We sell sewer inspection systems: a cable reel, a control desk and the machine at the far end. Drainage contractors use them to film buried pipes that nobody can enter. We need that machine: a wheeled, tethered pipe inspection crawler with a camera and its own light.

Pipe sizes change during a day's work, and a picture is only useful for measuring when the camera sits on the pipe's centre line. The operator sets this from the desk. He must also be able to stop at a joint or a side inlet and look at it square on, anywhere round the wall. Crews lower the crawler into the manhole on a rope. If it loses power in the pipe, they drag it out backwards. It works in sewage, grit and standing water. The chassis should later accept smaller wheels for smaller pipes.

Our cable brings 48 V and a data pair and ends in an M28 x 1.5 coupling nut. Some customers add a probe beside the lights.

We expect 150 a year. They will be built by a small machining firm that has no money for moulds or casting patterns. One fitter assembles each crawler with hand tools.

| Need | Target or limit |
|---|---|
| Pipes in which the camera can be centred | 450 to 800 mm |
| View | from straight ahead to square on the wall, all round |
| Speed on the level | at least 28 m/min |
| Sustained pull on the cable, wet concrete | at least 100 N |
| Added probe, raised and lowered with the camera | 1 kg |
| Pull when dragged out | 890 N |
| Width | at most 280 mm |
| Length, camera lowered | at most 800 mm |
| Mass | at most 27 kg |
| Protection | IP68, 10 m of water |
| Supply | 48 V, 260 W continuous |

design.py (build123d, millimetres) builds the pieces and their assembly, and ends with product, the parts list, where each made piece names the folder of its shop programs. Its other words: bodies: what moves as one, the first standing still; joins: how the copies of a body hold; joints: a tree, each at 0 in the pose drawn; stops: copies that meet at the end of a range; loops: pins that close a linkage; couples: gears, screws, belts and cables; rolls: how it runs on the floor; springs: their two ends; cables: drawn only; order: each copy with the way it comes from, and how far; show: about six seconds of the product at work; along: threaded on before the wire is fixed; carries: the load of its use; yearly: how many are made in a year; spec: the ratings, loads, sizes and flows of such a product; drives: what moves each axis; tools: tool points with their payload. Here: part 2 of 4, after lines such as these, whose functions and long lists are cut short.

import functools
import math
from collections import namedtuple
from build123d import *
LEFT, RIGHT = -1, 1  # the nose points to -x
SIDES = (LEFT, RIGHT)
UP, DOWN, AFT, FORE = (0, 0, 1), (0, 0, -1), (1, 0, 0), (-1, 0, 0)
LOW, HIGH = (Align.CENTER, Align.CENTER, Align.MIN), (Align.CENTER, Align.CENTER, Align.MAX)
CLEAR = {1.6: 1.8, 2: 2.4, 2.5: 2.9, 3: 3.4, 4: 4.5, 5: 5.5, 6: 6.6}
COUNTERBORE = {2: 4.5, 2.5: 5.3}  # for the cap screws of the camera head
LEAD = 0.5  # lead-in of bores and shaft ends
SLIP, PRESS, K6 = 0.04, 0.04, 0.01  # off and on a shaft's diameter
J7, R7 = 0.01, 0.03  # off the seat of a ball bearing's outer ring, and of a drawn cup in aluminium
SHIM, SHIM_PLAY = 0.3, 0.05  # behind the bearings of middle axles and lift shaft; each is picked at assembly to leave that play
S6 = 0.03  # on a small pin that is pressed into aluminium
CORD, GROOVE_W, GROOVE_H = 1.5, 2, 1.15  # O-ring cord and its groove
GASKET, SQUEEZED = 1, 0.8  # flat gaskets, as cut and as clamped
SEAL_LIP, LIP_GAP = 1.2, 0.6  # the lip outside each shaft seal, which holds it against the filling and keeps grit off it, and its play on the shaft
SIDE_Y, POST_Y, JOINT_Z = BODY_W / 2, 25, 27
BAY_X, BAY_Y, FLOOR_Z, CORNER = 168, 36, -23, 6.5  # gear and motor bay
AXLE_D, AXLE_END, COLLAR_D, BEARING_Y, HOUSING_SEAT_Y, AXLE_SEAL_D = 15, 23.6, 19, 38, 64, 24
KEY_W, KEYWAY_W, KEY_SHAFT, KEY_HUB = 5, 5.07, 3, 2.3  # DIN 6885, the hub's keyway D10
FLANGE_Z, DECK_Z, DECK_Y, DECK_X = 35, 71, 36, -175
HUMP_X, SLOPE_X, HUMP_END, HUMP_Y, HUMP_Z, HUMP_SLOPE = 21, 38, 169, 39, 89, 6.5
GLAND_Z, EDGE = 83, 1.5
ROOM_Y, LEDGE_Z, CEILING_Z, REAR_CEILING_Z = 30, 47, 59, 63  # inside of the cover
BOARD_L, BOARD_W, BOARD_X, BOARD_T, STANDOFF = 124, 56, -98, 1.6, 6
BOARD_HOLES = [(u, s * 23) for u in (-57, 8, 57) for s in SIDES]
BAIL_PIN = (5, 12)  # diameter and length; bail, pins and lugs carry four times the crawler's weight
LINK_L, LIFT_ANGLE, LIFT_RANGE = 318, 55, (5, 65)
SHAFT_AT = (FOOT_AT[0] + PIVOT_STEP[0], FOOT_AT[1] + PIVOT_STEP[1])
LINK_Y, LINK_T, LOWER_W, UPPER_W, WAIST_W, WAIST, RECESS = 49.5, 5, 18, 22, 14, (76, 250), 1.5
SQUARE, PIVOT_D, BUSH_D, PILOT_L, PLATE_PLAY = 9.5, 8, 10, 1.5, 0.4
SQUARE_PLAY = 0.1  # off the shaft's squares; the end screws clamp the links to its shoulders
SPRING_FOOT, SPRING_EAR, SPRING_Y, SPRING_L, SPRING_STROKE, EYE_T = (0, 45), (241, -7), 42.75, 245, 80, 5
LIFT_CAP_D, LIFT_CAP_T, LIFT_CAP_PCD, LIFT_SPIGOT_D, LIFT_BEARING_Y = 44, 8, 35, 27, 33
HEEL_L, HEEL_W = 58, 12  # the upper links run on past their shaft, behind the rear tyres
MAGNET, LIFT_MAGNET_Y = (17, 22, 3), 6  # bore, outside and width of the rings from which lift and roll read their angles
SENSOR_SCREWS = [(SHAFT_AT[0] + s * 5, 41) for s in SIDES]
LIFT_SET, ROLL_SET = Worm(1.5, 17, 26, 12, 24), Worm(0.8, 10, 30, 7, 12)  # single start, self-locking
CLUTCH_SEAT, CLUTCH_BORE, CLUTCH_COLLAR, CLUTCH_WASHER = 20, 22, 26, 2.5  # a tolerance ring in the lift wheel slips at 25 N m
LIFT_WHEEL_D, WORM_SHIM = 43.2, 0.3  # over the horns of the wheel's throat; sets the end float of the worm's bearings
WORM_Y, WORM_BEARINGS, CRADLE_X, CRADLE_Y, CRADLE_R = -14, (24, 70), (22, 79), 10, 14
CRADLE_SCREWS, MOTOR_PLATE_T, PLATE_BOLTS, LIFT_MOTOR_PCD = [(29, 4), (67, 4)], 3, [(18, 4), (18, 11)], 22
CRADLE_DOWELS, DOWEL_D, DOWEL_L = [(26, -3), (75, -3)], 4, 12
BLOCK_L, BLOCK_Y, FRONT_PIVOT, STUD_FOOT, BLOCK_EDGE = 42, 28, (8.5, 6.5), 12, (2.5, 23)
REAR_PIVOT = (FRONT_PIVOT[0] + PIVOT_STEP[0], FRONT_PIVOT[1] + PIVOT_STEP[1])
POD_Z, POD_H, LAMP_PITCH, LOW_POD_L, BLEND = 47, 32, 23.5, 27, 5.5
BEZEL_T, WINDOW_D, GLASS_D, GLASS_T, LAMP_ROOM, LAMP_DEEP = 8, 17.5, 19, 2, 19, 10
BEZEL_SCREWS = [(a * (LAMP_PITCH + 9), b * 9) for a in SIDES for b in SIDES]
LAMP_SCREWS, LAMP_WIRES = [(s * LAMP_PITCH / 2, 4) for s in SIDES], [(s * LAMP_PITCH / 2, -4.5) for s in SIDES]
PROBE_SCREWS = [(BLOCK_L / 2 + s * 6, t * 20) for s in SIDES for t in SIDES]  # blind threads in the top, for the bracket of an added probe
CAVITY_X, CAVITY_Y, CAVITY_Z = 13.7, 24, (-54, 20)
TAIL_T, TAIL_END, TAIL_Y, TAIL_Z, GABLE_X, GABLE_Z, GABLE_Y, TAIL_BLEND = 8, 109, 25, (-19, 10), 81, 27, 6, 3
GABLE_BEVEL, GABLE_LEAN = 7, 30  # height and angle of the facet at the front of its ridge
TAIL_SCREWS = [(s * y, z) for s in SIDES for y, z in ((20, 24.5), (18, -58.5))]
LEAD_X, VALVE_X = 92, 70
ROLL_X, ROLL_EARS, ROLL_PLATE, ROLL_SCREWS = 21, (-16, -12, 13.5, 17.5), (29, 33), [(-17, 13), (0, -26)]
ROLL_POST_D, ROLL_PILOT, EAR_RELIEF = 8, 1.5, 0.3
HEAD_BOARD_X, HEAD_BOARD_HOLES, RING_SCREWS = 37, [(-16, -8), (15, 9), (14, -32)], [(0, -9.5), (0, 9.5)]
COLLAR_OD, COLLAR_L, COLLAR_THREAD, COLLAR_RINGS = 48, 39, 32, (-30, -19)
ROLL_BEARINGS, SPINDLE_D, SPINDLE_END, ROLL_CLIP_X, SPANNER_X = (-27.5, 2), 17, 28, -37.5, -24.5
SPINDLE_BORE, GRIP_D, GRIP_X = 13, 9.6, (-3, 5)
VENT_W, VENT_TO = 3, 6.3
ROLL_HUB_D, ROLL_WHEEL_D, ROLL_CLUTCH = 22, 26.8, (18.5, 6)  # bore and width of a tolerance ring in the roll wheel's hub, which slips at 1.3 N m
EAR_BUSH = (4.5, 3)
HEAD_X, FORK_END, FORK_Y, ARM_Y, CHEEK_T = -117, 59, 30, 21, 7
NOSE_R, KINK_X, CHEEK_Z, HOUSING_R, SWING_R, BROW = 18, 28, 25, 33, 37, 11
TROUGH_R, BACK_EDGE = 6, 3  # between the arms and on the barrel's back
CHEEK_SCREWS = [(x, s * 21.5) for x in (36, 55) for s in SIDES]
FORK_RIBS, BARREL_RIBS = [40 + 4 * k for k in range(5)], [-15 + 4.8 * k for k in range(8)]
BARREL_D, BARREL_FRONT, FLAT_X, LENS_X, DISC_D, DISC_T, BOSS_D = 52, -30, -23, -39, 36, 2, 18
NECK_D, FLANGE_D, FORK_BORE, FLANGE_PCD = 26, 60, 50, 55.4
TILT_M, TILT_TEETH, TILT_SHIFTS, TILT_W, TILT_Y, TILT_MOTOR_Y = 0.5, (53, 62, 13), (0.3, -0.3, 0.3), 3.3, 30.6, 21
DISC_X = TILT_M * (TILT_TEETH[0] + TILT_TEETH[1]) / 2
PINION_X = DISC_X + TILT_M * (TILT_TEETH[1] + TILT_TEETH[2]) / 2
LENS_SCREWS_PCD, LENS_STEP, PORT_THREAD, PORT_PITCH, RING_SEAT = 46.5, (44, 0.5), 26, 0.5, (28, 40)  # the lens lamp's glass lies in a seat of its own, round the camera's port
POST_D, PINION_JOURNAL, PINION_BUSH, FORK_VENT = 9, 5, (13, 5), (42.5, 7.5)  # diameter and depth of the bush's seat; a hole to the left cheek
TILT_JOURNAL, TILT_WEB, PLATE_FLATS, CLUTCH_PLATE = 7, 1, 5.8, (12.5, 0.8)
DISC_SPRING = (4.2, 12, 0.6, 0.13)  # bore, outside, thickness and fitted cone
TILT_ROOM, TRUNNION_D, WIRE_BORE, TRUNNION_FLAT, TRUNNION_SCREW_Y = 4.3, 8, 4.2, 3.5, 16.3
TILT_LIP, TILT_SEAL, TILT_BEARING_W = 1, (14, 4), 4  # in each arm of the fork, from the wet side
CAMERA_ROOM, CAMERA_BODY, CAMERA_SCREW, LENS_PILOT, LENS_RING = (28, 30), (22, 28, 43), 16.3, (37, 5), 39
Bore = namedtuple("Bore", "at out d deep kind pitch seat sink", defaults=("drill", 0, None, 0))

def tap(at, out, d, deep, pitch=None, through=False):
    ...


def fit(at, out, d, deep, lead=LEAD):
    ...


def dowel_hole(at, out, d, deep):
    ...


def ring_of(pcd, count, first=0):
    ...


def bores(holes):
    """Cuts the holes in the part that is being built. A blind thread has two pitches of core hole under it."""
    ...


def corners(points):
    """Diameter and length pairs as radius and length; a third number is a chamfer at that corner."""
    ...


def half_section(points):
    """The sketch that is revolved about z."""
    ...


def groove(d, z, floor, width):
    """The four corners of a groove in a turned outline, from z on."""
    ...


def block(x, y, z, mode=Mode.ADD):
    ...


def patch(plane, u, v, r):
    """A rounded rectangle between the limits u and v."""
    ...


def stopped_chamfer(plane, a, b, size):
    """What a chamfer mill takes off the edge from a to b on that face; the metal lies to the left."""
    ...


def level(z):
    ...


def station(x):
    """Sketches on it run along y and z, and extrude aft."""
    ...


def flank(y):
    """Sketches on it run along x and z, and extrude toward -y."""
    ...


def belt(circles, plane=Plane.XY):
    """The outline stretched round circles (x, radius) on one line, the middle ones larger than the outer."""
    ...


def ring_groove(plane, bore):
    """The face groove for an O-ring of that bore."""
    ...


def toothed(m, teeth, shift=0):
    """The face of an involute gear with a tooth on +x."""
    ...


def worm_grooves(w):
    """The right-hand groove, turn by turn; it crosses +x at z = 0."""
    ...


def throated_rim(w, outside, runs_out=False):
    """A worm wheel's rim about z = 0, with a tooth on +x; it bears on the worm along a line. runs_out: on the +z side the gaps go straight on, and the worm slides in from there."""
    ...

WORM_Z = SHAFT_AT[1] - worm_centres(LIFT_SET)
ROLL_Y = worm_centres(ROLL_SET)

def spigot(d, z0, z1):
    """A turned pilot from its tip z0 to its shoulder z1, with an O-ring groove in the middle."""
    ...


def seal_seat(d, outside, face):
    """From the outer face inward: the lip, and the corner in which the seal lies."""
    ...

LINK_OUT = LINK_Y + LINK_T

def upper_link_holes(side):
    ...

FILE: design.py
def upper_link(side):
    """Its outer face is up. It is waisted and recessed where it passes the front tyre."""
    waist = UPPER_W / 2 - WAIST_W
    with BuildPart() as link:
        with BuildSketch() as flat:
            SlotCenterPoint((LINK_L / 2, 0), (0, 0), UPPER_W)
            add(belt([(-HEEL_L, HEEL_W / 2), (0, UPPER_W / 2)]))
            with Locations(SPRING_EAR):
                Circle(6)
            Polygon((WAIST[0] - 2, -UPPER_W / 2), (WAIST[0] - 2, -UPPER_W), (SPRING_EAR[0] - 6, -UPPER_W), (SPRING_EAR[0] - 6, SPRING_EAR[1]), (SPRING_EAR[0] - 12, waist), (WAIST[0] + 40, waist),
                    align=None, mode=Mode.SUBTRACT)
            Rectangle(SQUARE, SQUARE, mode=Mode.SUBTRACT)
            if side == LEFT:
                mirror(about=Plane.XZ, mode=Mode.REPLACE)
        extrude(amount=LINK_T, dir=UP)
        block(WAIST, (-UPPER_W, UPPER_W), (LINK_T - RECESS, LINK_T), Mode.SUBTRACT)
        bores(upper_link_holes(side))
    return link.part


def make_left_upper_link():
    return upper_link(LEFT)


def make_right_upper_link():
    return upper_link(RIGHT)


JOURNAL_END = LINK_OUT + PLATE_PLAY


def make_pivot_stud():
    """Stands on the light block; a screw through it holds stud and link."""
    d = PIVOT_D - SLIP
    with BuildPart() as stud:
        revolve(half_section([(5.2, BLOCK_Y - PILOT_L), (d, BLOCK_Y - PILOT_L, 0.3), (d, BLOCK_Y), (STUD_FOOT, BLOCK_Y), (STUD_FOOT, BLOCK_Y + 5), (10, BLOCK_Y + 7), (10, LINK_Y - 1), (d, LINK_Y - 1),
                              (d, JOURNAL_END, 0.3), (5.2, JOURNAL_END)]), Axis.Z)
    return stud.part


def make_foot_pin():
    with BuildPart() as pin:
        revolve(half_section([(5.2, SIDE_Y - PILOT_L - 0.3), (PIVOT_D - SLIP, SIDE_Y - PILOT_L - 0.3, 0.3), (PIVOT_D - SLIP, JOURNAL_END, 0.3), (5.2, JOURNAL_END)]), Axis.Z)
    return pin.part


SPRING_STUD_L = SPRING_Y + EYE_T / 2 + 0.15 - DECK_Y


def make_spring_stud():
    shoulder = SPRING_STUD_L - EYE_T - 0.3
    with BuildPart() as stud:
        revolve(half_section([(4.2, 0), (9, 0, 0.3), (9, shoulder, 0.3), (6, shoulder), (6, SPRING_STUD_L), (4.2, SPRING_STUD_L)]), Axis.Z)
    return stud.part


LIFT_CAP_HOLES = [Bore((u, v, HUMP_Y + LIFT_CAP_T), UP, CLEAR[3], LIFT_CAP_T, seat=(6, 3)) for u, v in ring_of(LIFT_CAP_PCD, 4, 45)]
LIFT_SEAL_D, LIFT_SHIM_Y = 19, LIFT_BEARING_Y + 5 + SHIM_PLAY  # the two shims also centre the wheel on its worm


def make_lift_cap():
    """Its x lies along the link at the middle of the range."""
    face, seat = HUMP_Y + LIFT_CAP_T, LIFT_SHIM_Y + SHIM
    with BuildPart() as cap:
        revolve(half_section([(21 - J7, LIFT_BEARING_Y, 0.3), *spigot(LIFT_SPIGOT_D, LIFT_BEARING_Y, HUMP_Y), (LIFT_CAP_D, HUMP_Y), (LIFT_CAP_D, face, 0.8), *seal_seat(12, LIFT_SEAL_D, face),
                              (LIFT_SEAL_D, seat, 0.3), (21 - J7, seat)]), Axis.Z)
        bores(LIFT_CAP_HOLES)
    return cap.part


SHAFT_END = LINK_OUT - PLATE_PLAY
WHEEL_FACES = (WORM_Y - LIFT_SET.width / 2, WORM_Y + LIFT_SET.width / 2)
LIFT_SHAFT_HOLES = [tap((0, 0, s * SHAFT_END), (0, 0, s), 5, 10.5) for s in SIDES]


def make_lift_shaft():
    port, starboard = WHEEL_FACES
    magnet = [(COLLAR_D, starboard + 3), (COLLAR_D, LIFT_MAGNET_Y), (MAGNET[0] - SLIP, LIFT_MAGNET_Y), (MAGNET[0] - SLIP, LIFT_MAGNET_Y + 4, 0.3), (AXLE_D, LIFT_MAGNET_Y + 4)]
    end = lambda s: [(12, s * SHAFT_END, LEAD), (12, s * LIFT_BEARING_Y), (14, s * LIFT_BEARING_Y), (14, s * (LIFT_BEARING_Y - 2)), (AXLE_D, s * (LIFT_BEARING_Y - 2), 0.3)]
    with BuildPart() as shaft:
        revolve(half_section([(0, -SHAFT_END), *end(-1), *groove(AXLE_D, port - CLUTCH_WASHER - 1.1, 14.3, 1.1), (AXLE_D, port), (CLUTCH_SEAT, port, LEAD), (CLUTCH_SEAT, starboard),
                              (CLUTCH_COLLAR, starboard, 0.3), (CLUTCH_COLLAR, starboard + 3, 0.3), *magnet, *end(1)[::-1], (0, SHAFT_END)]), Axis.Z)
        with BuildSketch(level(LINK_Y), level(-LINK_OUT)):  # squares for the upper links
            Circle(AXLE_D)
            Rectangle(SQUARE - SQUARE_PLAY, SQUARE - SQUARE_PLAY, mode=Mode.SUBTRACT)
        extrude(amount=LINK_T, mode=Mode.SUBTRACT)
        bores(LIFT_SHAFT_HOLES)
    return shaft.part


def make_lift_wheel():
    with BuildPart() as wheel:
        add(throated_rim(LIFT_SET, LIFT_WHEEL_D))
        bores([fit((0, 0, LIFT_SET.width / 2), UP, CLUTCH_BORE, LIFT_SET.width)])
    return wheel.part


WORM_ENDS = (WORM_BEARINGS[0] - 0.5 - SHAFT_AT[0], WORM_BEARINGS[1] + 6.5 - SHAFT_AT[0])
WORM_SCREW = LIFT_SET.length / 2 + 4.5
LIFT_WORM_HOLES = [Bore((0, 0, WORM_ENDS[1]), UP, 6, 15.5, "fit"), Bore((6.5, 0, WORM_SCREW), AFT, 4, 4.5)]


def lift_worm_outline():
    w, front, rear = LIFT_SET, WORM_BEARINGS[0] - SHAFT_AT[0], WORM_BEARINGS[1] - SHAFT_AT[0]
    return [(0, WORM_ENDS[0]), (10, WORM_ENDS[0], 0.3), (10, front + 6), (13, front + 6), (13, -w.length / 2), (w.d + 2 * w.m, -w.length / 2, 1),
            (w.d + 2 * w.m, w.length / 2, 1), (13, w.length / 2), (13, rear), (10, rear), (10, WORM_ENDS[1], 0.3), (0, WORM_ENDS[1])]


def make_lift_worm():
    with BuildPart() as worm:
        revolve(half_section(lift_worm_outline()), Axis.Z)
        for turn in worm_grooves(LIFT_SET):
            add(turn, mode=Mode.SUBTRACT)
        bores(LIFT_WORM_HOLES)
    return worm.part


def cradle_section(plane):
    """About the worm's axis."""
    top, side = LEDGE_Z - WORM_Z, CRADLE_Y - WORM_Y
    with BuildSketch(plane) as sketch:
        Circle(CRADLE_R)
        Polygon((-CRADLE_R, 0), (0, -5), (side, -5), (side, top), (-CRADLE_R, top), align=None)
        fillet(sketch.vertices().sort_by_distance((CRADLE_R, -5, 0))[0], CORNER)
    return sketch.sketch


CRADLE_HOLES = [
    fit((CRADLE_X[1], 0, 0), AFT, 22 - J7, CRADLE_X[1] - WORM_BEARINGS[0]), Bore((CRADLE_X[0], 0, 0), FORE, 19, WORM_BEARINGS[0] - CRADLE_X[0]),  # two 7900, face to face
    *[tap((CRADLE_X[1], y, z), AFT, 3, 6) for y, z in PLATE_BOLTS],
    *[tap((x, CRADLE_Y - WORM_Y, z - WORM_Z), (0, 1, 0), 2.5, 5) for x, z in SENSOR_SCREWS],
    *[dowel_hole((x, y - WORM_Y, LEDGE_Z - WORM_Z), UP, DOWEL_D + 0.02, DOWEL_L / 2 + 0.5) for x, y in CRADLE_DOWELS],
    *[Bore((x, y - WORM_Y, -8), DOWN, CLEAR[5], LEDGE_Z - WORM_Z + 8, seat=(9, 8.5)) for x, y in CRADLE_SCREWS],
]
WORM_CLIP_X, CRADLE_WINDOW = WORM_BEARINGS[1] + 6 + WORM_SHIM, (WORM_BEARINGS[0] + 7, WORM_BEARINGS[1] - 1)


def make_worm_cradle():
    with BuildPart() as cradle:
        extrude(cradle_section(station(CRADLE_X[0])), CRADLE_X[1] - CRADLE_X[0], AFT)
        extrude(patch(level(-CRADLE_R), CRADLE_WINDOW, (-CRADLE_R - CORNER, 11.5), CORNER), 3 * CRADLE_R, mode=Mode.SUBTRACT)
        bores([*CRADLE_HOLES, Bore((WORM_CLIP_X, 0, 0), FORE, 23, 1.1)])  # DIN 472
    return cradle.part


MOTOR_PLATE_HOLES = [Bore((u, v, 0), DOWN, CLEAR[2.5], MOTOR_PLATE_T, sink=5.7) for u, v in ring_of(LIFT_MOTOR_PCD, 4, 45)]


def make_motor_plate():
    with BuildPart() as plate:
        extrude(cradle_section(Plane.XY), MOTOR_PLATE_T, UP)
        bores([Bore((0, 0, 0), DOWN, 14.2, MOTOR_PLATE_T), *[Bore((u, v, 0), DOWN, CLEAR[3], MOTOR_PLATE_T) for u, v in PLATE_BOLTS], *MOTOR_PLATE_HOLES])
    return plate.part


# ---- Light block

def pod_outline(plane, high=POD_H):
    with BuildSketch(plane) as sketch:
        SlotCenterToCenter(2 * LAMP_PITCH, high)
    return sketch.sketch


def block_outline(plane, pods):
    """The core with the pods that reach this far, blended into it."""
    with BuildSketch(plane) as sketch:
        with Locations((0, -POD_H / 4)):
            RectangleRounded(2 * BLOCK_Y, 2 * POD_Z + POD_H / 2, 5)
        with Locations(*[(0, s * POD_Z) for s in pods]):
            SlotCenterToCenter(2 * LAMP_PITCH, POD_H)
        fillet([v for v in sketch.vertices() if abs(abs(v.X) - BLOCK_Y) < 0.01 and abs(v.Y) < POD_Z], BLEND)
    return sketch.sketch


POD_Y = LAMP_PITCH + POD_H / 2
LAMPS = [(0, POD_Z, FORE), (0, -POD_Z, FORE), (BLOCK_L, POD_Z, AFT)]  # the face of each row of lamps
BLOCK_HOLES = [
    tap((0, 0, 0), FORE, COLLAR_THREAD, CAVITY_X, 1.5, through=True),
    *[tap((x, u, z + v), out, 2.5, 6) for x, z, out in LAMPS for u, v in BEZEL_SCREWS],
    *[tap((x - out[0] * LAMP_DEEP, u, z + v), out, 2, 4) for x, z, out in LAMPS if z > 0 for u, v in LAMP_SCREWS],
    *[tap((LAMP_DEEP, u, -POD_Z + v), FORE, 2, CAVITY_X - LAMP_DEEP, through=True) for u, v in LAMP_SCREWS],
    *[Bore((LAMP_DEEP, LAMP_WIRES[0][0], s * POD_Z + LAMP_WIRES[0][1]), FORE, 4, deep) for s, deep in ((1, BLOCK_L - 2 * LAMP_DEEP), (-1, CAVITY_X - LAMP_DEEP))],
    *[tap((BLOCK_L, y, z), AFT, 3, 5.2) for y, z in TAIL_SCREWS],
    *[tap((x, y, POD_Z + POD_H / 2), UP, 4, 8) for x, y in PROBE_SCREWS],
    *[hole for y, z in ROLL_SCREWS for hole in (fit((CAVITY_X, y, z), AFT, ROLL_POST_D, ROLL_PILOT, 0.3), tap((CAVITY_X - ROLL_PILOT, y, z), AFT, 3, 7.5)._replace(sink=5.6))],
    *[Bore((REAR_PIVOT[0], s * POD_Y, REAR_PIVOT[1]), (0, s, 0), STUD_FOOT + 1.5, POD_Y - BLOCK_Y) for s in SIDES],  # seats the rear stud
    *[hole for s in SIDES for x, z in (FRONT_PIVOT, REAR_PIVOT) for hole in (
        fit((x, s * BLOCK_Y, z), (0, s, 0), PIVOT_D, PILOT_L + 0.3, 0.3), tap((x, s * (BLOCK_Y - PILOT_L - 0.3), z), (0, s, 0), 5, 6.5))],
]
WIRE_LEAN = math.radians(53)
WIRE_WAY = Bore((LAMP_DEEP - 1.5, LAMP_WIRES[0][0], POD_Z + LAMP_WIRES[0][1]), (-math.cos(WIRE_LEAN), 0, math.sin(WIRE_LEAN)), 3, 30)  # from the upper lamps down to the head board


def make_light_block():
    with BuildPart() as light:
        extrude(block_outline(station(0), SIDES), LOW_POD_L, AFT)
        extrude(block_outline(station(LOW_POD_L), [1]), BLOCK_L - LOW_POD_L, AFT)
        for s in SIDES:
            stopped_chamfer(Plane((0, 0, 0), (0, -1, 0), FORE), (s * BLOCK_Y, -s * BLOCK_EDGE[1]), (s * BLOCK_Y, s * BLOCK_EDGE[1]), BLOCK_EDGE[0])
        for x, z, out in LAMPS:
            extrude(pod_outline(Plane((x, 0, z), (0, 1, 0), out), LAMP_ROOM), -LAMP_DEEP, mode=Mode.SUBTRACT)
        extrude(patch(station(CAVITY_X), (-CAVITY_Y, CAVITY_Y), CAVITY_Z, BLEND), BLOCK_L, mode=Mode.SUBTRACT)
        extrude(ring_groove(station(0), 36), GROOVE_H, mode=Mode.SUBTRACT)
        bores([*BLOCK_HOLES, WIRE_WAY])
    return light.part


BEZEL_HOLES = [
    *[Bore((k * LAMP_PITCH, 0, BEZEL_T), UP, WINDOW_D, BEZEL_T, sink=WINDOW_D + 2) for k in (-1, 0, 1)],
    *[Bore((k * LAMP_PITCH, 0, 0), DOWN, GLASS_D + 0.1, GLASS_T + 1) for k in (-1, 0, 1)],
    *[Bore((u, v, 0), DOWN, CLEAR[2.5], BEZEL_T) for u, v in BEZEL_SCREWS],
]


def make_lamp_bezel():
    with BuildPart() as bezel:
        extrude(pod_outline(Plane.XY), BEZEL_T)
        chamfer(bezel.edges().group_by(Axis.Z)[-1], 1)
        with BuildSketch(level(BEZEL_T - 4)):  # open seats for the screws' heads
            for u, v in BEZEL_SCREWS:
                SlotCenterPoint((u + math.copysign(3, u), v + math.copysign(3, v)), (u, v), 4.8)
        extrude(amount=4, mode=Mode.SUBTRACT)
        bores(BEZEL_HOLES)
    return bezel.part


def make_bezel_gasket():
    with BuildPart() as gasket:
        with BuildSketch():
            SlotCenterToCenter(2 * LAMP_PITCH, POD_H)
            SlotCenterToCenter(2 * LAMP_PITCH, LAMP_ROOM, mode=Mode.SUBTRACT)
            with Locations(*BEZEL_SCREWS):
                Circle(CLEAR[2.5] / 2, mode=Mode.SUBTRACT)
        extrude(amount=GASKET)
    return gasket.part


def make_rear_gasket():
    with BuildPart() as gasket:
        extrude(block_outline(Plane.XY, [1]), GASKET, UP)
        extrude(pod_outline(Plane((0, POD_Z, 0)), LAMP_ROOM), GASKET, mode=Mode.SUBTRACT)
        extrude(patch(Plane.XY, (-CAVITY_Y, CAVITY_Y), CAVITY_Z, BLEND), GASKET, mode=Mode.SUBTRACT)
        bores([*[Bore((u, v, 0), DOWN, CLEAR[3], GASKET) for u, v in TAIL_SCREWS], *[Bore((u, POD_Z + v, 0), DOWN, CLEAR[2.5], GASKET) for u, v in BEZEL_SCREWS]])
    return gasket.part


TAIL_FACE = BLOCK_L + SQUEEZED
TAIL_SEAT = TAIL_FACE + TAIL_T - 3.2  # of the screws; the plate is thick enough to squeeze the gasket between them
TAIL_ROOM = (TAIL_Z[0] + 7, TAIL_Z[1] - 4)
TAIL_HOLES = [
    *[Bore((TAIL_FACE, y, z), FORE, CLEAR[3], TAIL_SEAT - TAIL_FACE) for y, z in TAIL_SCREWS],
    *[Bore((TAIL_FACE + TAIL_T, y, z), AFT, 6, TAIL_FACE + TAIL_T - TAIL_SEAT) for y, z in TAIL_SCREWS],
    tap((LEAD_X, 0, TAIL_Z[0]), DOWN, 12, 7, 1.5, through=True),
    tap((VALVE_X, 0, TAIL_Z[1]), UP, 8, 4, 1, through=True),
]


def make_tail_housing():
    with BuildPart() as tail:
        with BuildSketch(station(TAIL_FACE)) as gable:
            Polygon((-TAIL_Y, TAIL_Z[0]), (TAIL_Y, TAIL_Z[0]), (TAIL_Y, TAIL_Z[1]), (GABLE_Y, GABLE_Z), (-GABLE_Y, GABLE_Z), (-TAIL_Y, TAIL_Z[1]), align=None)
            fillet(gable.vertices().filter_by_position(Axis.Y, *TAIL_Z), TAIL_BLEND)
            fillet(gable.vertices().group_by(Axis.Y)[-1], 10)
        extrude(amount=TAIL_END - TAIL_FACE)
        chamfer(tail.edges().group_by(Axis.X)[-1], EDGE)
        block((TAIL_FACE, GABLE_X), (-TAIL_Y, TAIL_Y), (TAIL_Z[1], GABLE_Z), Mode.SUBTRACT)  # the saddle
        with Locations(Location((GABLE_X, 0, GABLE_Z - GABLE_BEVEL), (0, GABLE_LEAN, 0))):
            Box(GABLE_BEVEL, 2 * TAIL_Y, 2 * GABLE_BEVEL, align=(Align.MAX, Align.CENTER, Align.MIN), mode=Mode.SUBTRACT)
        extrude(patch(station(TAIL_FACE), (-BLOCK_Y, BLOCK_Y), (-POD_Z - POD_H / 2, POD_Z - POD_H / 2 - 0.2), 5), TAIL_T)
        extrude(patch(station(TAIL_FACE), (4 - TAIL_Y, TAIL_Y - 4), TAIL_ROOM, CORNER), TAIL_END - 8 - TAIL_FACE, mode=Mode.SUBTRACT)
        bores(TAIL_HOLES)
    return tail.part


COLLAR_HOLES = [Bore((0, -COLLAR_OD / 2, SPANNER_X), (0, -1, 0), 5.5, 4)]  # underneath, for a hook spanner DIN 1810 B 45-50


def make_collar():
    front, (first, second), seat = -COLLAR_L, ROLL_BEARINGS, 26 - J7  # 6803
    rings = [p for z in COLLAR_RINGS for p in groove(COLLAR_OD, z, COLLAR_OD - 1, 0.7)]
    with BuildPart() as collar:
        revolve(half_section([(35, front, LEAD), (40, front), (COLLAR_OD, front + 6), *rings, (COLLAR_OD, 0, LEAD), *groove(COLLAR_THREAD, 0, COLLAR_THREAD - 2.2, 2.5)[1:],
                              (COLLAR_THREAD, second + 8, 1), (seat, second + 8, 0.3), (seat, second), (23, second), (23, first + 5), (seat, first + 5), (seat, first - 1.3, 0.3), (35, first - 1.3),
                              *groove(35, ROLL_CLIP_X, 37, 1.6)[::-1]]), Axis.Z)  # DIN 472, before the seal
        bores(COLLAR_HOLES)
    return collar.part


FLANGE_X = HEAD_X + FORK_END
FLANGE_SCREWS = [p for p in ring_of(FLANGE_PCD, 6) if abs(p[1]) > 1]
SPINDLE_HOLES = [Bore((u, v, FLANGE_X), DOWN, CLEAR[2.5], 3) for u, v in FLANGE_SCREWS]
ROLL_HUB_X = ROLL_BEARINGS[1] + 6.1  # behind the spindle's circlip
GRIP_ENDS = (GRIP_X[0] - 0.6, GRIP_X[1] + (SPINDLE_BORE - GRIP_D) / 2)  # with the cones that lead into it


def make_spindle():
    x, (first, second) = FLANGE_X, ROLL_BEARINGS
    with BuildPart() as spindle:
        revolve(half_section([(43, x - 4), *spigot(FORK_BORE, x - 4, x), (FLANGE_D, x), (FLANGE_D, x + 3, 0.3), (NECK_D - 3, x + 3), (NECK_D - 3, x + 9), (NECK_D + 3, x + 9, LEAD),
                              (NECK_D + 3, -COLLAR_L - 1, 1), (20, -COLLAR_L - 1), (20, first, LEAD), (SPINDLE_D, first), *groove(SPINDLE_D, second + 5, 16.2, 1.1)[:3],
                              (SPINDLE_D - SLIP, ROLL_HUB_X), (SPINDLE_D - SLIP, SPINDLE_END, LEAD), (SPINDLE_BORE, SPINDLE_END, 0.3),
                              (SPINDLE_BORE, GRIP_ENDS[1]), (GRIP_D, GRIP_X[1]), (GRIP_D, GRIP_X[0]), (SPINDLE_BORE, GRIP_ENDS[0]), (SPINDLE_BORE, x), (43, x)]), Axis.Z)
        block((0, VENT_TO), (-VENT_W / 2, VENT_W / 2), GRIP_ENDS, Mode.SUBTRACT)
        bores(SPINDLE_HOLES)
    return spindle.part


def make_roll_wheel():
    """It runs on the spindle between circlip and magnet, and drives it only through the tolerance ring in its hub."""
    half, front, (seat, wide) = ROLL_SET.width / 2, ROLL_HUB_X - ROLL_X, ROLL_CLUTCH
    with BuildPart() as wheel:
        add(throated_rim(ROLL_SET, ROLL_WHEEL_D, runs_out=True))
        with Locations((0, 0, front)):
            Cylinder(ROLL_HUB_D / 2, -half - front, align=LOW)
        bores([fit((0, 0, front), DOWN, seat, wide + LEAD), fit((0, 0, front + wide + LEAD), DOWN, SPINDLE_D, half - front, 0.3)])
    return wheel.part


ROLL_WORM_SCREW, MICRO_SCREW = -9, 4.5
ROLL_WORM_TOP = ROLL_EARS[2] - 6.1  # a bush 6 long takes the upward thrust to the bracket's ear
ROLL_WORM_HOLES = [Bore((0, 0, ROLL_EARS[1] + 0.1), DOWN, 3.02, 7, "fit"), Bore((0, 0, ROLL_WORM_TOP), UP, 3.02, 5.7, "fit"), tap((3.8, 0, ROLL_WORM_SCREW), AFT, 2, 2.8, through=True)]


def roll_worm_outline():
    """Both ends of the thread are chamfered to its root, so that it runs out without a feather edge."""
    w, low, high, hub = ROLL_SET, ROLL_EARS[1] + 0.1, ROLL_WORM_TOP, 7.6
    tip, half = w.d + 2 * w.m, w.length / 2
    full = half - (tip - hub) / 2
    return [(0, low), (hub, low, 0.3), (hub, -half), (tip, -full), (tip, full), (hub, half), (hub, high, 0.3), (0, high)]


def make_roll_worm():
    with BuildPart() as worm:
        revolve(half_section(roll_worm_outline()), Axis.Z)
        for turn in worm_grooves(ROLL_SET):
            add(turn, mode=Mode.SUBTRACT)
        bores(ROLL_WORM_HOLES)
    return worm.part


POST_FOOT, EAR_END = CAVITY_X - ROLL_PILOT, CAVITY_X + EAR_RELIEF
ROLL_BRACKET_HOLES = [
    *[Bore((ROLL_PLATE[1], y, z), AFT, CLEAR[3], ROLL_PLATE[1] - POST_FOOT, seat=(6, 2)) for y, z in ROLL_SCREWS],
    *[tap((HEAD_BOARD_X, y, z), AFT, 2.5, HEAD_BOARD_X - ROLL_PLATE[0], through=True) for y, z in HEAD_BOARD_HOLES],
    *[tap((ROLL_PLATE[1], y, z), AFT, 2, ROLL_PLATE[1] - ROLL_PLATE[0], through=True) for y, z in RING_SCREWS],
    Bore((ROLL_PLATE[1], 0, 0), AFT, 13, ROLL_PLATE[1] - ROLL_PLATE[0]),
    Bore((ROLL_X, ROLL_Y, ROLL_EARS[0]), DOWN, EAR_BUSH[0], 4, "fit", sink=EAR_BUSH[0] + 0.6), *[Bore((ROLL_X + s * MICRO_SCREW, ROLL_Y, ROLL_EARS[0]), DOWN, CLEAR[1.6], 4) for s in SIDES],
    *[Bore((ROLL_X + s * MICRO_SCREW, ROLL_Y, ROLL_EARS[1]), UP, 3.3, 1.8) for s in SIDES],
    Bore((ROLL_X, ROLL_Y, ROLL_EARS[3]), UP, 3.03, ROLL_EARS[3] - ROLL_EARS[2], "fit"),
    *[Bore((ROLL_X + s * MICRO_SCREW, ROLL_Y, ROLL_EARS[3]), UP, 3.3, ROLL_EARS[3] - ROLL_EARS[2]) for s in SIDES],
]

def make_roll_bracket():
    with BuildPart() as bracket:
        extrude(patch(station(ROLL_PLATE[0]), (1.5 - CAVITY_Y, CAVITY_Y - 1), (-37, CAVITY_Z[1] - 1.5), 3), ROLL_PLATE[1] - ROLL_PLATE[0])
        for ear in (ROLL_EARS[:2], ROLL_EARS[2:]):
            block((EAR_END, ROLL_PLATE[0]), (ROLL_Y - 5, ROLL_Y + 5), ear)
        with BuildSketch(station(POST_FOOT)):
            with Locations(*ROLL_SCREWS):
                Circle((ROLL_POST_D - SLIP) / 2)
        extrude(amount=ROLL_PLATE[0] - POST_FOOT)
        with BuildSketch(station(ROLL_PLATE[1])):
            with Locations(*HEAD_BOARD_HOLES):
                Circle(2.7)
        extrude(amount=HEAD_BOARD_X - ROLL_PLATE[1])
        bores(ROLL_BRACKET_HOLES)
    return bracket.part


# ---- Camera head

def cheek_outline(plane):
    lean = math.atan2(CHEEK_Z, KINK_X) + math.acos(NOSE_R / math.hypot(KINK_X, CHEEK_Z))
    half = [(NOSE_R * math.cos(lean), NOSE_R * math.sin(lean)), (KINK_X, CHEEK_Z), (FORK_END, CHEEK_Z)]
    with BuildSketch(plane) as sketch:
        Polygon(*[(x, -z) for x, z in half], *half[::-1], align=None)
        Circle(NOSE_R)
    return sketch.sketch


TILT_TIPS = [TILT_M * (teeth + 2 + 2 * shift) for teeth, shift in zip(TILT_TEETH, TILT_SHIFTS)]


def cheek_room(grow, plane=Plane.XY):
    """Round the tilt gear, the idler and the pinion's bush."""
    return belt([(x, d / 2 + grow) for x, d in zip((0, DISC_X, PINION_X), (*TILT_TIPS[:2], PINION_BUSH[0]))], plane)


RIB_R, RIB_SWEEP = 1.5, 36
TILT_BEARING_Y, BUSH_Y, PORT, STARBOARD = FORK_Y - TILT_BEARING_W, FORK_Y - PINION_BUSH[1], (0, LEFT, 0), (0, RIGHT, 0)
SEAL_SEATS = [fit((0, s * TILT_BEARING_Y, 0), (0, s, 0), *TILT_SEAL, 0.3) for s in SIDES]
TILT_MOTOR_HOLES = [*[Bore((PINION_X, -BUSH_Y, s * MICRO_SCREW), PORT, CLEAR[1.6], BUSH_Y - TILT_MOTOR_Y, seat=(3.3, 1.8)) for s in SIDES], Bore((PINION_X, -BUSH_Y, 0), PORT, 4.2, BUSH_Y - TILT_MOTOR_Y)]
FORK_HOLES = [
    fit((FORK_END, 0, 0), AFT, FORK_BORE, 4.2), *[tap((FORK_END, u, v), AFT, 2.5, 5.8) for u, v in FLANGE_SCREWS],
    *[hole for s in SIDES for hole in (
        fit((0, s * FORK_Y, 0), (0, s, 0), 16 - J7, TILT_BEARING_W, 0.3), Bore((0, s * (ARM_Y + TILT_LIP), 0), (0, s, 0), TRUNNION_D + LIP_GAP, TILT_LIP),  # 618/8
        fit((DISC_X, s * FORK_Y, 0), (0, s, 0), 6, 5.5, 0.3), *[tap((x, s * FORK_Y, z), (0, s, 0), 2.5, 4.5) for x, z in CHEEK_SCREWS])],
    fit((PINION_X, -FORK_Y, 0), PORT, *PINION_BUSH, 0.3), Bore((FORK_VENT[0], -FORK_Y, FORK_VENT[1]), PORT, 2, FORK_Y - TILT_MOTOR_Y),
    Bore((PINION_X, FORK_Y, 0), STARBOARD, WIRE_BORE, FORK_Y - FORK_BORE / 2 + 1), *SEAL_SEATS, *TILT_MOTOR_HOLES,
]


def make_fork():
    with BuildPart() as fork:
        with BuildSketch(station(KINK_X)) as housing:
            Circle(HOUSING_R)
            Rectangle(2 * FORK_Y, 4 * HOUSING_R, mode=Mode.INTERSECT)
            Rectangle(2 * FORK_Y, 2 * CHEEK_Z)
            fillet([v for v in housing.vertices() if abs(abs(v.Y) - CHEEK_Z) < 0.01 and abs(v.X) < FORK_Y - 1], BLEND)
        extrude(amount=FORK_END - KINK_X)
        extrude(cheek_outline(flank(FORK_Y)), 2 * FORK_Y)
        with BuildSketch(flank(FORK_Y)):
            for s in SIDES:
                Polygon(*[(KINK_X, s * CHEEK_Z), (KINK_X + BROW, s * HOUSING_R), (KINK_X, s * HOUSING_R)][::s], align=None)
        extrude(amount=2 * FORK_Y, mode=Mode.SUBTRACT)
        with BuildSketch() as swing:  # of the barrel
            Rectangle(SWING_R + 1, 2 * ARM_Y, align=(Align.MAX, Align.CENTER))
            fillet(swing.vertices().group_by(Axis.X)[0], TROUGH_R)
        revolve(axis=Axis.Y, mode=Mode.SUBTRACT)
        for x in FORK_RIBS:
            for turn in (90, 270):
                with Locations(Location((x, 0, 0), (turn - RIB_SWEEP, 0, 0)) * Location(station(0))):
                    Torus(HOUSING_R + 0.3, RIB_R, major_angle=2 * RIB_SWEEP, align=None, mode=Mode.SUBTRACT)
                    with PolarLocations(HOUSING_R + 0.3, 2, 0, 2 * RIB_SWEEP, endpoint=True):
                        Sphere(RIB_R, rotation=(90, 0, 0), mode=Mode.SUBTRACT)
        with BuildSketch(station(SWING_R + 4)) as room:
            Circle(FORK_BORE / 2 - 0.2)
            with Locations((-TILT_MOTOR_Y, 0)):
                Rectangle(10, FORK_BORE, align=(Align.MAX, Align.CENTER), mode=Mode.SUBTRACT)
            fillet([v for v in room.vertices() if abs(v.Y) > 1], 5)
        extrude(amount=FORK_END, mode=Mode.SUBTRACT)
        bores(FORK_HOLES)
    return fork.part


CHEEK_HOLES = [*[Bore((x, z, CHEEK_T), UP, CLEAR[2.5], CHEEK_T, seat=(COUNTERBORE[2.5], 2.8)) for x, z in CHEEK_SCREWS], Bore((DISC_X, 0, CHEEK_T - 1), UP, CLEAR[3], CHEEK_T - 1 - TILT_ROOM),
               Bore((0, 0, TILT_ROOM), DOWN, 9, 1.4)]  # over the clutch screw
CHEEK_GROOVE, CHEEK_GROOVE_H, CHEEK_EDGE = (1.1, 1.1 + GROOVE_W), 1.1, 2.5  # 0.4 of squeeze, of which the filling lifts 0.13 off at the nose


def make_cheek():
    """Its inner face lies on z = 0."""
    with BuildPart() as cheek:
        extrude(cheek_outline(Plane.XY), CHEEK_T, UP)
        chamfer(cheek.edges().group_by(Axis.Z)[-1].filter_by_position(Axis.X, -NOSE_R, FORK_END - 1), CHEEK_EDGE)
        extrude(belt([(0, BOSS_D / 2 + 4), (DISC_X, DISC_D / 2 + 0.2)], level(CHEEK_T)), 1, DOWN, mode=Mode.SUBTRACT)
        with Locations((0, 0, CHEEK_T - 1)):
            Cone(BOSS_D / 2, BOSS_D / 2 - 1, 1, align=LOW)
        extrude(cheek_room(0.5), TILT_ROOM, UP, mode=Mode.SUBTRACT)
        extrude(cheek_room(CHEEK_GROOVE[1]).cut(cheek_room(CHEEK_GROOVE[0])), CHEEK_GROOVE_H, UP, mode=Mode.SUBTRACT)
        bores(CHEEK_HOLES)
    return cheek.part


DISC_HOLES = [Bore((0, s * 13.5, DISC_T), UP, 2.5, DISC_T) for s in SIDES]


def make_cheek_disc():
    with BuildPart() as disc:
        revolve(half_section([(CLEAR[3], 0), (DISC_D, 0), (DISC_D, DISC_T, 0.3), (CLEAR[3], DISC_T)]), Axis.Z)
        bores(DISC_HOLES)
    return disc.part


POST_END = FORK_Y + TILT_ROOM
POST_HOLES = [tap((0, 0, POST_END), UP, 3, 5.5)._replace(seat=(7, GROOVE_H))]


def make_cheek_post():
    with BuildPart() as post:
        revolve(half_section([(0, FORK_Y - 5), (6 + PRESS, FORK_Y - 5, 0.3), (6 + PRESS, FORK_Y), (POST_D + 2, FORK_Y), (POST_D + 2, TILT_Y - 0.1), (POST_D - SLIP, TILT_Y - 0.1),
                              (POST_D - SLIP, POST_END, 0.2), (0, POST_END)]), Axis.Z)
        bores(POST_HOLES)
    return post.part


BARREL_Y = ARM_Y - 0.5
TRUNNION_RING, FLAT_Y = BARREL_Y - 2, (CAMERA_ROOM[0] / 2, BARREL_Y - 2.5)


def trunnion_side():
    """From the end that slides into the barrel, past its O-ring and the ground track of seal and bearing, to the head that bears on the 618/8."""
    free = TRUNNION_D - SLIP
    return [(free, FLAT_Y[0], LEAD), *groove(free, TRUNNION_RING, 6.5, 1.5), (free, BARREL_Y), (TRUNNION_D, ARM_Y), (TRUNNION_D, FORK_Y), (10, FORK_Y), (10, TILT_Y)]


def trunnion_flat():
    """For the set screw in the barrel."""
    block((-TRUNNION_D, -TRUNNION_FLAT), (-TRUNNION_D, TRUNNION_D), FLAT_Y, Mode.SUBTRACT)


def make_wire_trunnion():
    with BuildPart() as trunnion:
        revolve(half_section([(WIRE_BORE, FLAT_Y[0], 0.3), *trunnion_side(), (WIRE_BORE, TILT_Y, 0.5)]), Axis.Z)
        trunnion_flat()
    return trunnion.part


WEB_Y = TILT_Y + TILT_WEB
SPRING_SEAT_Y = WEB_Y + CLUTCH_PLATE[1]
TRUNNION_END, PLATE_FLATS_Y = SPRING_SEAT_Y - 0.1, WEB_Y - 0.15  # it ends short of the disc spring, so that the clutch screw sets the force
TRUNNION_HOLES = [tap((0, 0, TRUNNION_END), UP, 4, 7.1)]


def make_drive_trunnion():
    d = TILT_JOURNAL - SLIP
    with BuildPart() as trunnion:
        revolve(half_section([(0, FLAT_Y[0]), *trunnion_side(), (d, TILT_Y), (d, TRUNNION_END), (0, TRUNNION_END)]), Axis.Z)
        trunnion_flat()
        for s in SIDES:
            block((s * PLATE_FLATS / 2, s * d), (-d, d), (PLATE_FLATS_Y, TRUNNION_END), Mode.SUBTRACT)
        bores(TRUNNION_HOLES)
    return trunnion.part


def make_clutch_plate():
    """Keyed on the trunnion's flats, so that a slip cannot turn the spring or its screw."""
    with BuildPart() as plate:
        with BuildSketch() as hole:
            Circle((TILT_JOURNAL + 0.2) / 2)
            Rectangle(PLATE_FLATS + 0.2, 2 * TILT_JOURNAL, mode=Mode.INTERSECT)
        Cylinder(CLUTCH_PLATE[0] / 2, CLUTCH_PLATE[1], align=LOW)
        extrude(hole.sketch, CLUTCH_PLATE[1], mode=Mode.SUBTRACT)
    return plate.part


TILT_RECESS, PINION_BORE, PINION_FLAT, PINION_RELIEF = CLUTCH_PLATE[0] + 1, 3.04, 1.02, 3.2
PINION_FOOT = BUSH_Y + 0.2 - TILT_Y
PINION_GRIP = PINION_FOOT + 4


def make_tilt_gear():
    """Its greased web is squeezed between the trunnion's head and the clutch plate. The screw is set against a torque gauge until it slips at 0.65 N m, which is 0.17 N m at the gearbox."""
    with BuildPart() as gear:
        extrude(toothed(TILT_M, TILT_TEETH[0], TILT_SHIFTS[0]), TILT_W, UP)
        bores([Bore((0, 0, TILT_W), UP, TILT_JOURNAL, TILT_W, "fit", seat=(TILT_RECESS, TILT_W - TILT_WEB))])
    return gear.part


def make_tilt_idler():
    with BuildPart() as gear:
        extrude(toothed(TILT_M, TILT_TEETH[1], TILT_SHIFTS[1]), TILT_W, UP)
        bores([fit((0, 0, TILT_W), UP, POST_D, TILT_W, 0.3)])
    return gear.part


def make_tilt_pinion():
    """Its own journal takes the tooth force; the motor's shaft lies loose in its bore and gives only torque."""
    with BuildPart() as gear:
        extrude(toothed(TILT_M, TILT_TEETH[2], TILT_SHIFTS[2]), TILT_W, UP)
        revolve(half_section([(0, PINION_FOOT), (PINION_JOURNAL - SLIP, PINION_FOOT, 0.3), (PINION_JOURNAL - SLIP, 0), (0, 0)]), Axis.Z)
        with BuildSketch(level(PINION_FOOT)):
            Circle(PINION_BORE / 2)
            with Locations((PINION_FLAT, 0)):
                Rectangle(2 * PINION_BORE, 2 * PINION_BORE, align=(Align.MAX, Align.CENTER), mode=Mode.INTERSECT)
        extrude(amount=PINION_GRIP - PINION_FOOT, mode=Mode.SUBTRACT)
        bores([Bore((0, 0, TILT_W), UP, PINION_RELIEF, TILT_W - PINION_GRIP)])
    return gear.part


def make_pinion_bush():
    tight, top = PINION_BUSH[0] + S6, TILT_Y - 0.1
    with BuildPart() as bush:
        revolve(half_section([(PINION_JOURNAL, BUSH_Y), (tight, BUSH_Y, 0.3), (tight, top), (PINION_JOURNAL, top, 0.3)]), Axis.Z)
    return bush.part


MOUTH_X, CAMERA_END = BARREL_FRONT + 9, 28
BARREL_HOLES = [
    *[fit((0, s * BARREL_Y, 0), (0, s, 0), TRUNNION_D, BARREL_Y - CAMERA_ROOM[0] / 2, 0.3) for s in SIDES],
    *[tap((BARREL_FRONT, u, v), FORE, 2, 4.6) for u, v in ring_of(LENS_SCREWS_PCD, 6, 30)],
]
SET_SCREW_X = MOUTH_X + 10
SET_SCREW_WAYS = [Bore((MOUTH_X, s * TRUNNION_SCREW_Y, 0), FORE, 3.2, SET_SCREW_X - MOUTH_X) for s in SIDES]
SET_SCREW_HOLES = [tap((SET_SCREW_X, s * TRUNNION_SCREW_Y, 0), FORE, 3, -SET_SCREW_X - TRUNNION_FLAT, through=True) for s in SIDES]
BARREL_RIB_R = 2


def make_barrel():
    with BuildPart() as barrel:
        with BuildSketch():
            Polygon(*[(x, r) for r, x in corners([(LENS_PILOT[0], BARREL_FRONT, 0.3), (LENS_PILOT[0], MOUTH_X), (0, MOUTH_X), (0, SWING_R + 0.5), (BARREL_D, SWING_R + 0.5), (BARREL_D, BARREL_FRONT, 0.3)])], align=None)
            with Locations(*[(x, BARREL_D / 2 + 0.8) for x in BARREL_RIBS]):
                Circle(BARREL_RIB_R, mode=Mode.SUBTRACT)
        revolve(axis=Axis.X)
        with BuildSketch(Plane.XY.rotated((0, -60, 0))):  # its back is round about the tilt axis
            half = [(SWING_R, BARREL_Y - BACK_EDGE), (SWING_R - 2 * BACK_EDGE, BARREL_Y + BACK_EDGE), (2 * SWING_R, BARREL_Y + BACK_EDGE)]
            Polygon(*[(x, -y) for x, y in half], *half[::-1], align=None)
        revolve(axis=Axis.Y, revolution_arc=120, mode=Mode.SUBTRACT)
        for s in SIDES:
            block((FLAT_X, SWING_R + 1), (s * BARREL_Y, s * BARREL_D), (-BARREL_D, BARREL_D), Mode.SUBTRACT)
        extrude(patch(station(MOUTH_X), *[(-w / 2, w / 2) for w in CAMERA_ROOM], CORNER), CAMERA_END - MOUTH_X, mode=Mode.SUBTRACT)
        extrude(ring_groove(station(BARREL_FRONT), LENS_RING), GROOVE_H, mode=Mode.SUBTRACT)
        bores([*BARREL_HOLES, *SET_SCREW_WAYS, *SET_SCREW_HOLES])
    return barrel.part


BEZEL_L = BARREL_FRONT - LENS_X
PORT_D, PORT_T, PORT_Z, PORT_RING, LENS_BORE, NOSE_ROOM = 24, 2, 2.2, 18, 15.6, (21, -1.2)
LAMP_WAY, LAMP_FLOOR, GLASS_Z, LAMP_LEAD_R, LAMP_LEAD_D = (30, 38), 3.5, 5.8, 16.5, 1.6
WALL_Z = GLASS_Z + GLASS_T
LENS_BEZEL_HOLES = [
    *[Bore((u, v, BEZEL_L), UP, CLEAR[2], BEZEL_L, seat=(COUNTERBORE[2], 3)) for u, v in ring_of(LENS_SCREWS_PCD, 6, 30)],
    *[tap((0, s * CAMERA_SCREW, -LENS_PILOT[1]), DOWN, 2, 4) for s in SIDES],
    Bore((LAMP_LEAD_R, 0, -LENS_PILOT[1]), DOWN, LAMP_LEAD_D, LAMP_FLOOR + LENS_PILOT[1]),
]


def make_lens_bezel():
    """Its shoulder lies on z = 0, and it looks along +z. A steel wall parts the camera's port from the lamp's channel and glass."""
    pilot, back, step = LENS_PILOT[0] - SLIP, -LENS_PILOT[1], BEZEL_L - LENS_STEP[1]
    channel = [(RING_SEAT[1], GLASS_Z), (LAMP_WAY[1], GLASS_Z), (LAMP_WAY[1], LAMP_FLOOR), (LAMP_WAY[0], LAMP_FLOOR), (LAMP_WAY[0], GLASS_Z), (RING_SEAT[0], GLASS_Z)]
    with BuildPart() as bezel:
        revolve(half_section([(NOSE_ROOM[0], back, LEAD), (pilot, back, LEAD), (pilot, 0), (BARREL_D + 1, 0, 0.3), (BARREL_D + 1, BEZEL_L, 2.5), (LENS_STEP[0], BEZEL_L), (LENS_STEP[0], step),
                              (RING_SEAT[1], step, 0.3), *channel, (RING_SEAT[0], WALL_Z), (PORT_THREAD, WALL_Z), (PORT_THREAD, PORT_Z), (LENS_BORE, PORT_Z), (LENS_BORE, NOSE_ROOM[1], 0.3), NOSE_ROOM]), Axis.Z)
        extrude(ring_groove(level(PORT_Z), PORT_RING), -GROOVE_H, mode=Mode.SUBTRACT)
        bores(LENS_BEZEL_HOLES)
    return bezel.part


HOOD_L, HOOD_THREAD, HOOD_BORE, HOOD_FLANGE = BEZEL_L - PORT_Z - PORT_T, 2.3, (18, 22), (30, 1)
WINDOW_RING_HOLES = [Bore((u, v, HOOD_L), UP, 1.5, 0.7) for u, v in ring_of(PORT_THREAD, 2)]  # for a pin spanner


def make_window_ring():
    """Screws into the bezel and presses the window on its O-ring. It stands over the lamp's glass, and shades the window from it."""
    brim = HOOD_L - HOOD_FLANGE[1]
    with BuildPart() as ring:
        revolve(half_section([(HOOD_BORE[0], 0), (PORT_THREAD, 0, 0.3), *groove(PORT_THREAD, HOOD_THREAD, PORT_THREAD - 0.8, brim - HOOD_THREAD)[:3], (HOOD_FLANGE[0], brim), (HOOD_FLANGE[0], HOOD_L, 0.3),
                              (HOOD_BORE[1], HOOD_L), (HOOD_BORE[0], 1)]), Axis.Z)
        bores(WINDOW_RING_HOLES)
    return ring.part


# ---- Boards, bare

def board(outline, holes):
    with BuildPart() as bare:
        extrude(outline, BOARD_T, UP)
        bores([Bore((u, v, 0), DOWN, d, BOARD_T) for u, v, d in holes])
    return bare.part


def make_main_board():
    return board(patch(Plane.XY, (-BOARD_L / 2, BOARD_L / 2), (-BOARD_W / 2, BOARD_W / 2), 4), [(u, v, 3.2) for u, v in BOARD_HOLES])


HEAD_BOARD = ((-21, 21), (-50, 18))


def make_head_board():
    return board(patch(Plane.XY, *HEAD_BOARD, 4), [(0, 0, 7), *[(u, v, 2.7) for u, v in HEAD_BOARD_HOLES]])


def make_lamp_board():
    return board(pod_outline(Plane.XY, LAMP_ROOM - 1), [*[(u, v, 2.2) for u, v in LAMP_SCREWS], *[(u, v, 3.5) for u, v in LAMP_WIRES]])


# ---- Bought parts

HEADS = {1.6: (3, 1.5), 2: (3.8, 1.5), 2.5: (4.5, 2), 3: (5.5, 2.5), 4: (7, 3), 5: (8.5, 4), 6: (10, 5)}  # ISO 4762: head and key
BUTTONS = {3: (5.7, 1.65, 2), 4: (7.6, 2.2, 2.5), 5: (9.5, 2.75, 3)}  # ISO 7380: head, height and key
BEARINGS = {6002: (15, 32, 9), 6902: (15, 28, 7), 7900: (10, 22, 6), 6800: (10, 19, 5), 6801: (12, 21, 5), 6803: (17, 26, 5), 628: (8, 24, 8), "618/8": (TRUNNION_D, 16, TILT_BEARING_W)}
CIRCLIPS = {15: (14.3, 2.2, 3.6), 17: (16.2, 2.3, 3.8)}  # DIN 471: groove, width and lug
BORE_CLIPS = {22: (23, 2.5, 4.2, 1), 35: (37, 3.4, 5.4, 1.5)}  # DIN 472: groove, width, lug and thickness


def ring(points):
    with BuildPart() as part:
        revolve(half_section(points), Axis.Z)
    return part.part


def sleeve(bore, outside, z0, z1):
    return ring([(bore, z0), (outside, z0), (outside, z1), (bore, z1)])


def hexagon(across, z):
    with BuildSketch(level(z)) as sketch:
        RegularPolygon(across / 2, 6, major_radius=False)
    return sketch.sketch


def screw(d, length, head, key):
    with BuildPart() as part:
        revolve(half_section([(0, -length), (d, -length, 0.12 * d), *head, (0, head[-1][1])]), Axis.Z)
        extrude(hexagon(key, head[-1][1]), -0.45 * d, mode=Mode.SUBTRACT)
    return part.part


@functools.cache
def cap_screw(d, length):
    return screw(d, length, [(d, 0), (HEADS[d][0], 0), (HEADS[d][0], d, 0.1 * d)], HEADS[d][1])


@functools.cache
def button_screw(d, length):
    head, high, key = BUTTONS[d]
    return screw(d, length, [(d, 0), (head, 0), (head, 0.15 * high), (0.88 * head, 0.45 * high), (0.68 * head, 0.78 * high), (1.25 * key, high)], key)


@functools.cache
def sunk_screw(d, length, head):
    return screw(d, length, [(d, (d - head) / 2), (head, 0)], 0.625 * d)


@functools.cache
def set_screw(d, length):
    return screw(d, length, [(d, 0)], d / 2)


def hex_bolt(d, length):
    with BuildPart() as bolt:
        revolve(half_section([(0, -length), (d, -length, 0.1 * d), (d, 0), (11.6, 0), (11.6, 4, 0.6), (0, 4)]), Axis.Z)
        extrude(hexagon(10, -length), length + 4, mode=Mode.INTERSECT)
    return bolt.part


def hex_part(across, z0, z1, points):
    """A hexagon on a turned body."""
    with BuildPart() as part:
        extrude(hexagon(across, z0), z1 - z0)
        revolve(half_section(points), Axis.Z)
        if bore := min(p[0] for p in points):
            Cylinder(bore / 2, 100, mode=Mode.SUBTRACT)
    return part.part


def standoff():
    with BuildPart() as part:
        add(hex_part(5.5, 0, STANDOFF, [(0, -6), (3, -6, 0.3), (3, 1), (0, 1)]))
        bores([Bore((0, 0, STANDOFF), UP, 3, 5)])
    return part.part


@functools.cache
def bearing(number, outer):
    bore, outside, wide = BEARINGS[number]
    split = bore + 0.32 * (outside - bore)
    return ring([(split + 0.3, 0), (outside, 0, 0.3), (outside, wide, 0.3), (split + 0.3, wide)]) if outer else sleeve(bore, split, 0, wide)


@functools.cache
def o_ring(bore, cord=CORD):
    with BuildPart() as part:
        Torus((bore + cord) / 2, cord / 2)
    return part.part


def laid_ring(outline, cord):
    """An O-ring as it lies in a groove of that outline."""
    path = outline.face().outer_wire()
    with BuildPart() as part:
        with BuildSketch(Plane(path @ 0, z_dir=path % 0)):
            Circle(cord / 2)
        sweep(path=path)
    return part.part


@functools.cache
def shaft_seal(d, outside, wide=7):
    """Its water side lies on z = 0. The rubber jacket and the sprung lip are drawn free."""
    jacket, room = outside + 0.2, outside - d
    inside = [(0.72, 1), (0.72, 0.3), (0.4, 0.3), (0.4, 0.95), (0.28, 0.95), (-0.6 / room, 0.74), (-0.6 / room, 0.66), (0.25, 0.3), (0, 0.1), (0.25, 0)]
    return ring([(jacket, 0, 0.4), (jacket, wide, 0.4), *[(d + u * room, v * wide) for u, v in inside]])


def bore_clip(d):
    floor, wide, lug, thick = BORE_CLIPS[d]
    with BuildPart() as clip:
        with BuildSketch():
            Circle(floor / 2)
            with Locations((0, -0.2 * wide)):
                Circle(floor / 2 - 0.8 * wide, mode=Mode.SUBTRACT)
            with Locations((0, -floor / 2)):
                Rectangle(0.5 * d, 2 * lug)
            Circle(floor / 2, mode=Mode.INTERSECT)
            Rectangle(0.2 * d, d + lug, align=(Align.CENTER, Align.MAX), mode=Mode.SUBTRACT)
            with Locations(*[(s * 0.175 * d, 0.6 * lug - floor / 2) for s in SIDES]):
                Circle(0.9, mode=Mode.SUBTRACT)
        extrude(amount=thick)
    return clip.part


NEEDLE_BEARING_BORE = 16  # shaft diameter, inside the needles
NEEDLE_BEARING_OD = 22  # outside diameter, once pressed in
NEEDLE_BEARING_L = 12  # width
NEEDLE_BEARING_NEEDLE = 2  # needle diameter
NEEDLE_BEARING_N = 22  # needles
NEEDLE_BEARING_WALL = 1.0  # cup wall


def make_needle_bearing_cup():
    with BuildPart() as cup:
        Cylinder(NEEDLE_BEARING_OD / 2, NEEDLE_BEARING_L)
        fillet(cup.edges().filter_by(GeomType.CIRCLE), 0.8 * NEEDLE_BEARING_WALL)  # drawn and rolled over
        Cylinder(NEEDLE_BEARING_OD / 2 - NEEDLE_BEARING_WALL, NEEDLE_BEARING_L - 2 * NEEDLE_BEARING_WALL, mode=Mode.SUBTRACT)
        Cylinder(NEEDLE_BEARING_BORE / 2 + 0.2 * NEEDLE_BEARING_NEEDLE, NEEDLE_BEARING_L, mode=Mode.SUBTRACT)  # the lips keep the cage in
    return Pos(0, 0, NEEDLE_BEARING_L / 2) * cup.part


def make_needle_bearing_needles():
    middle, room = (NEEDLE_BEARING_BORE + NEEDLE_BEARING_NEEDLE) / 2, NEEDLE_BEARING_L - 2 * NEEDLE_BEARING_WALL
    with BuildPart() as needles:
        Cylinder(middle + 0.25 * NEEDLE_BEARING_NEEDLE, room - 0.2)  # the cage
        Cylinder(middle - 0.2 * NEEDLE_BEARING_NEEDLE, room, mode=Mode.SUBTRACT)
        with PolarLocations(middle, NEEDLE_BEARING_N):
            Cylinder(NEEDLE_BEARING_NEEDLE / 2 - 0.01, room - 0.4 * NEEDLE_BEARING_NEEDLE - 0.6)
    return Pos(0, 0, NEEDLE_BEARING_L / 2) * needles.part


@functools.cache
def circlip(d):
    floor, wide, lug = CIRCLIPS[d]
    with BuildPart() as clip:
        with BuildSketch():
            with Locations((0, 0.2 * wide)):
                Circle(floor / 2 + 0.8 * wide)
            with Locations((0, -floor / 2)):
                Rectangle(0.65 * d, 2 * lug)
            Circle(floor / 2 + lug, mode=Mode.INTERSECT)
            Circle(floor / 2, mode=Mode.SUBTRACT)
            Rectangle(0.22 * d, d, align=(Align.CENTER, Align.MAX), mode=Mode.SUBTRACT)
            with Locations(*[(s * 0.22 * d, -floor / 2 - 0.3 * lug) for s in SIDES]):
                Circle(0.7, mode=Mode.SUBTRACT)
        extrude(amount=1)
    return clip.part


def e_clip():
    with BuildPart() as clip:
        with BuildSketch():
            Circle(6)
            Circle(3, mode=Mode.SUBTRACT)
            Polygon((0, 0), (5.2, 1.8), (12, 4.2), (12, -4.2), (5.2, -1.8), align=None, mode=Mode.SUBTRACT)
            Polygon((0, -2.65), (7, -2.2), (7, 2.2), (0, 2.65), align=None, mode=Mode.SUBTRACT)
        extrude(amount=0.7)
    return clip.part


@functools.cache
def dowel(d, length):
    return ring([(0, 0), (d, 0, 0.1 * d), (d, length, 0.1 * d), (0, length)])


def make_grooved_pin():
    """Three grooves swell the half that is driven in last."""
    d, length = BAIL_PIN
    with BuildPart() as pin:
        add(ring([(0, 0), (d, 0, 0.3), (d, length / 2), (d + 0.08, length / 2 + 0.5), (d + 0.08, length, 0.3), (0, length)]))
        with Locations((0, 0, length / 2)), PolarLocations(d / 2 + 0.05, 3):
            Box(0.4, 0.4, length / 2, rotation=(0, 0, 45), align=LOW, mode=Mode.SUBTRACT)
    return pin.part


def make_disc_spring():
    """As fitted; free, its cone is 0.4 high."""
    bore, outside, thick, cone = DISC_SPRING
    return ring([(bore, cone), (outside, 0), (outside, thick), (bore, cone + thick)])


def tolerance_ring(seat, bore, wide):
    """A split strip with waves, as squeezed between seat and bore."""
    gap = (bore - seat) / 2
    with BuildPart() as strip:
        with BuildSketch():
            Circle((seat + gap) / 2)
            with PolarLocations(seat / 2, 18, 10):
                Circle(1.3 * gap)
            Circle((bore + PRESS) / 2, mode=Mode.INTERSECT)
            Circle((seat - PRESS) / 2, mode=Mode.SUBTRACT)
            Rectangle(bore, 0.6, align=(Align.MIN, Align.CENTER), mode=Mode.SUBTRACT)
        extrude(amount=wide / 2, both=True)
    return strip.part


@functools.cache
def parallel_key(length, shape=SlotOverall):
    with BuildPart() as key:
        with BuildSketch():
            shape(length, KEY_W)
        extrude(amount=KEY_W)
    return key.part
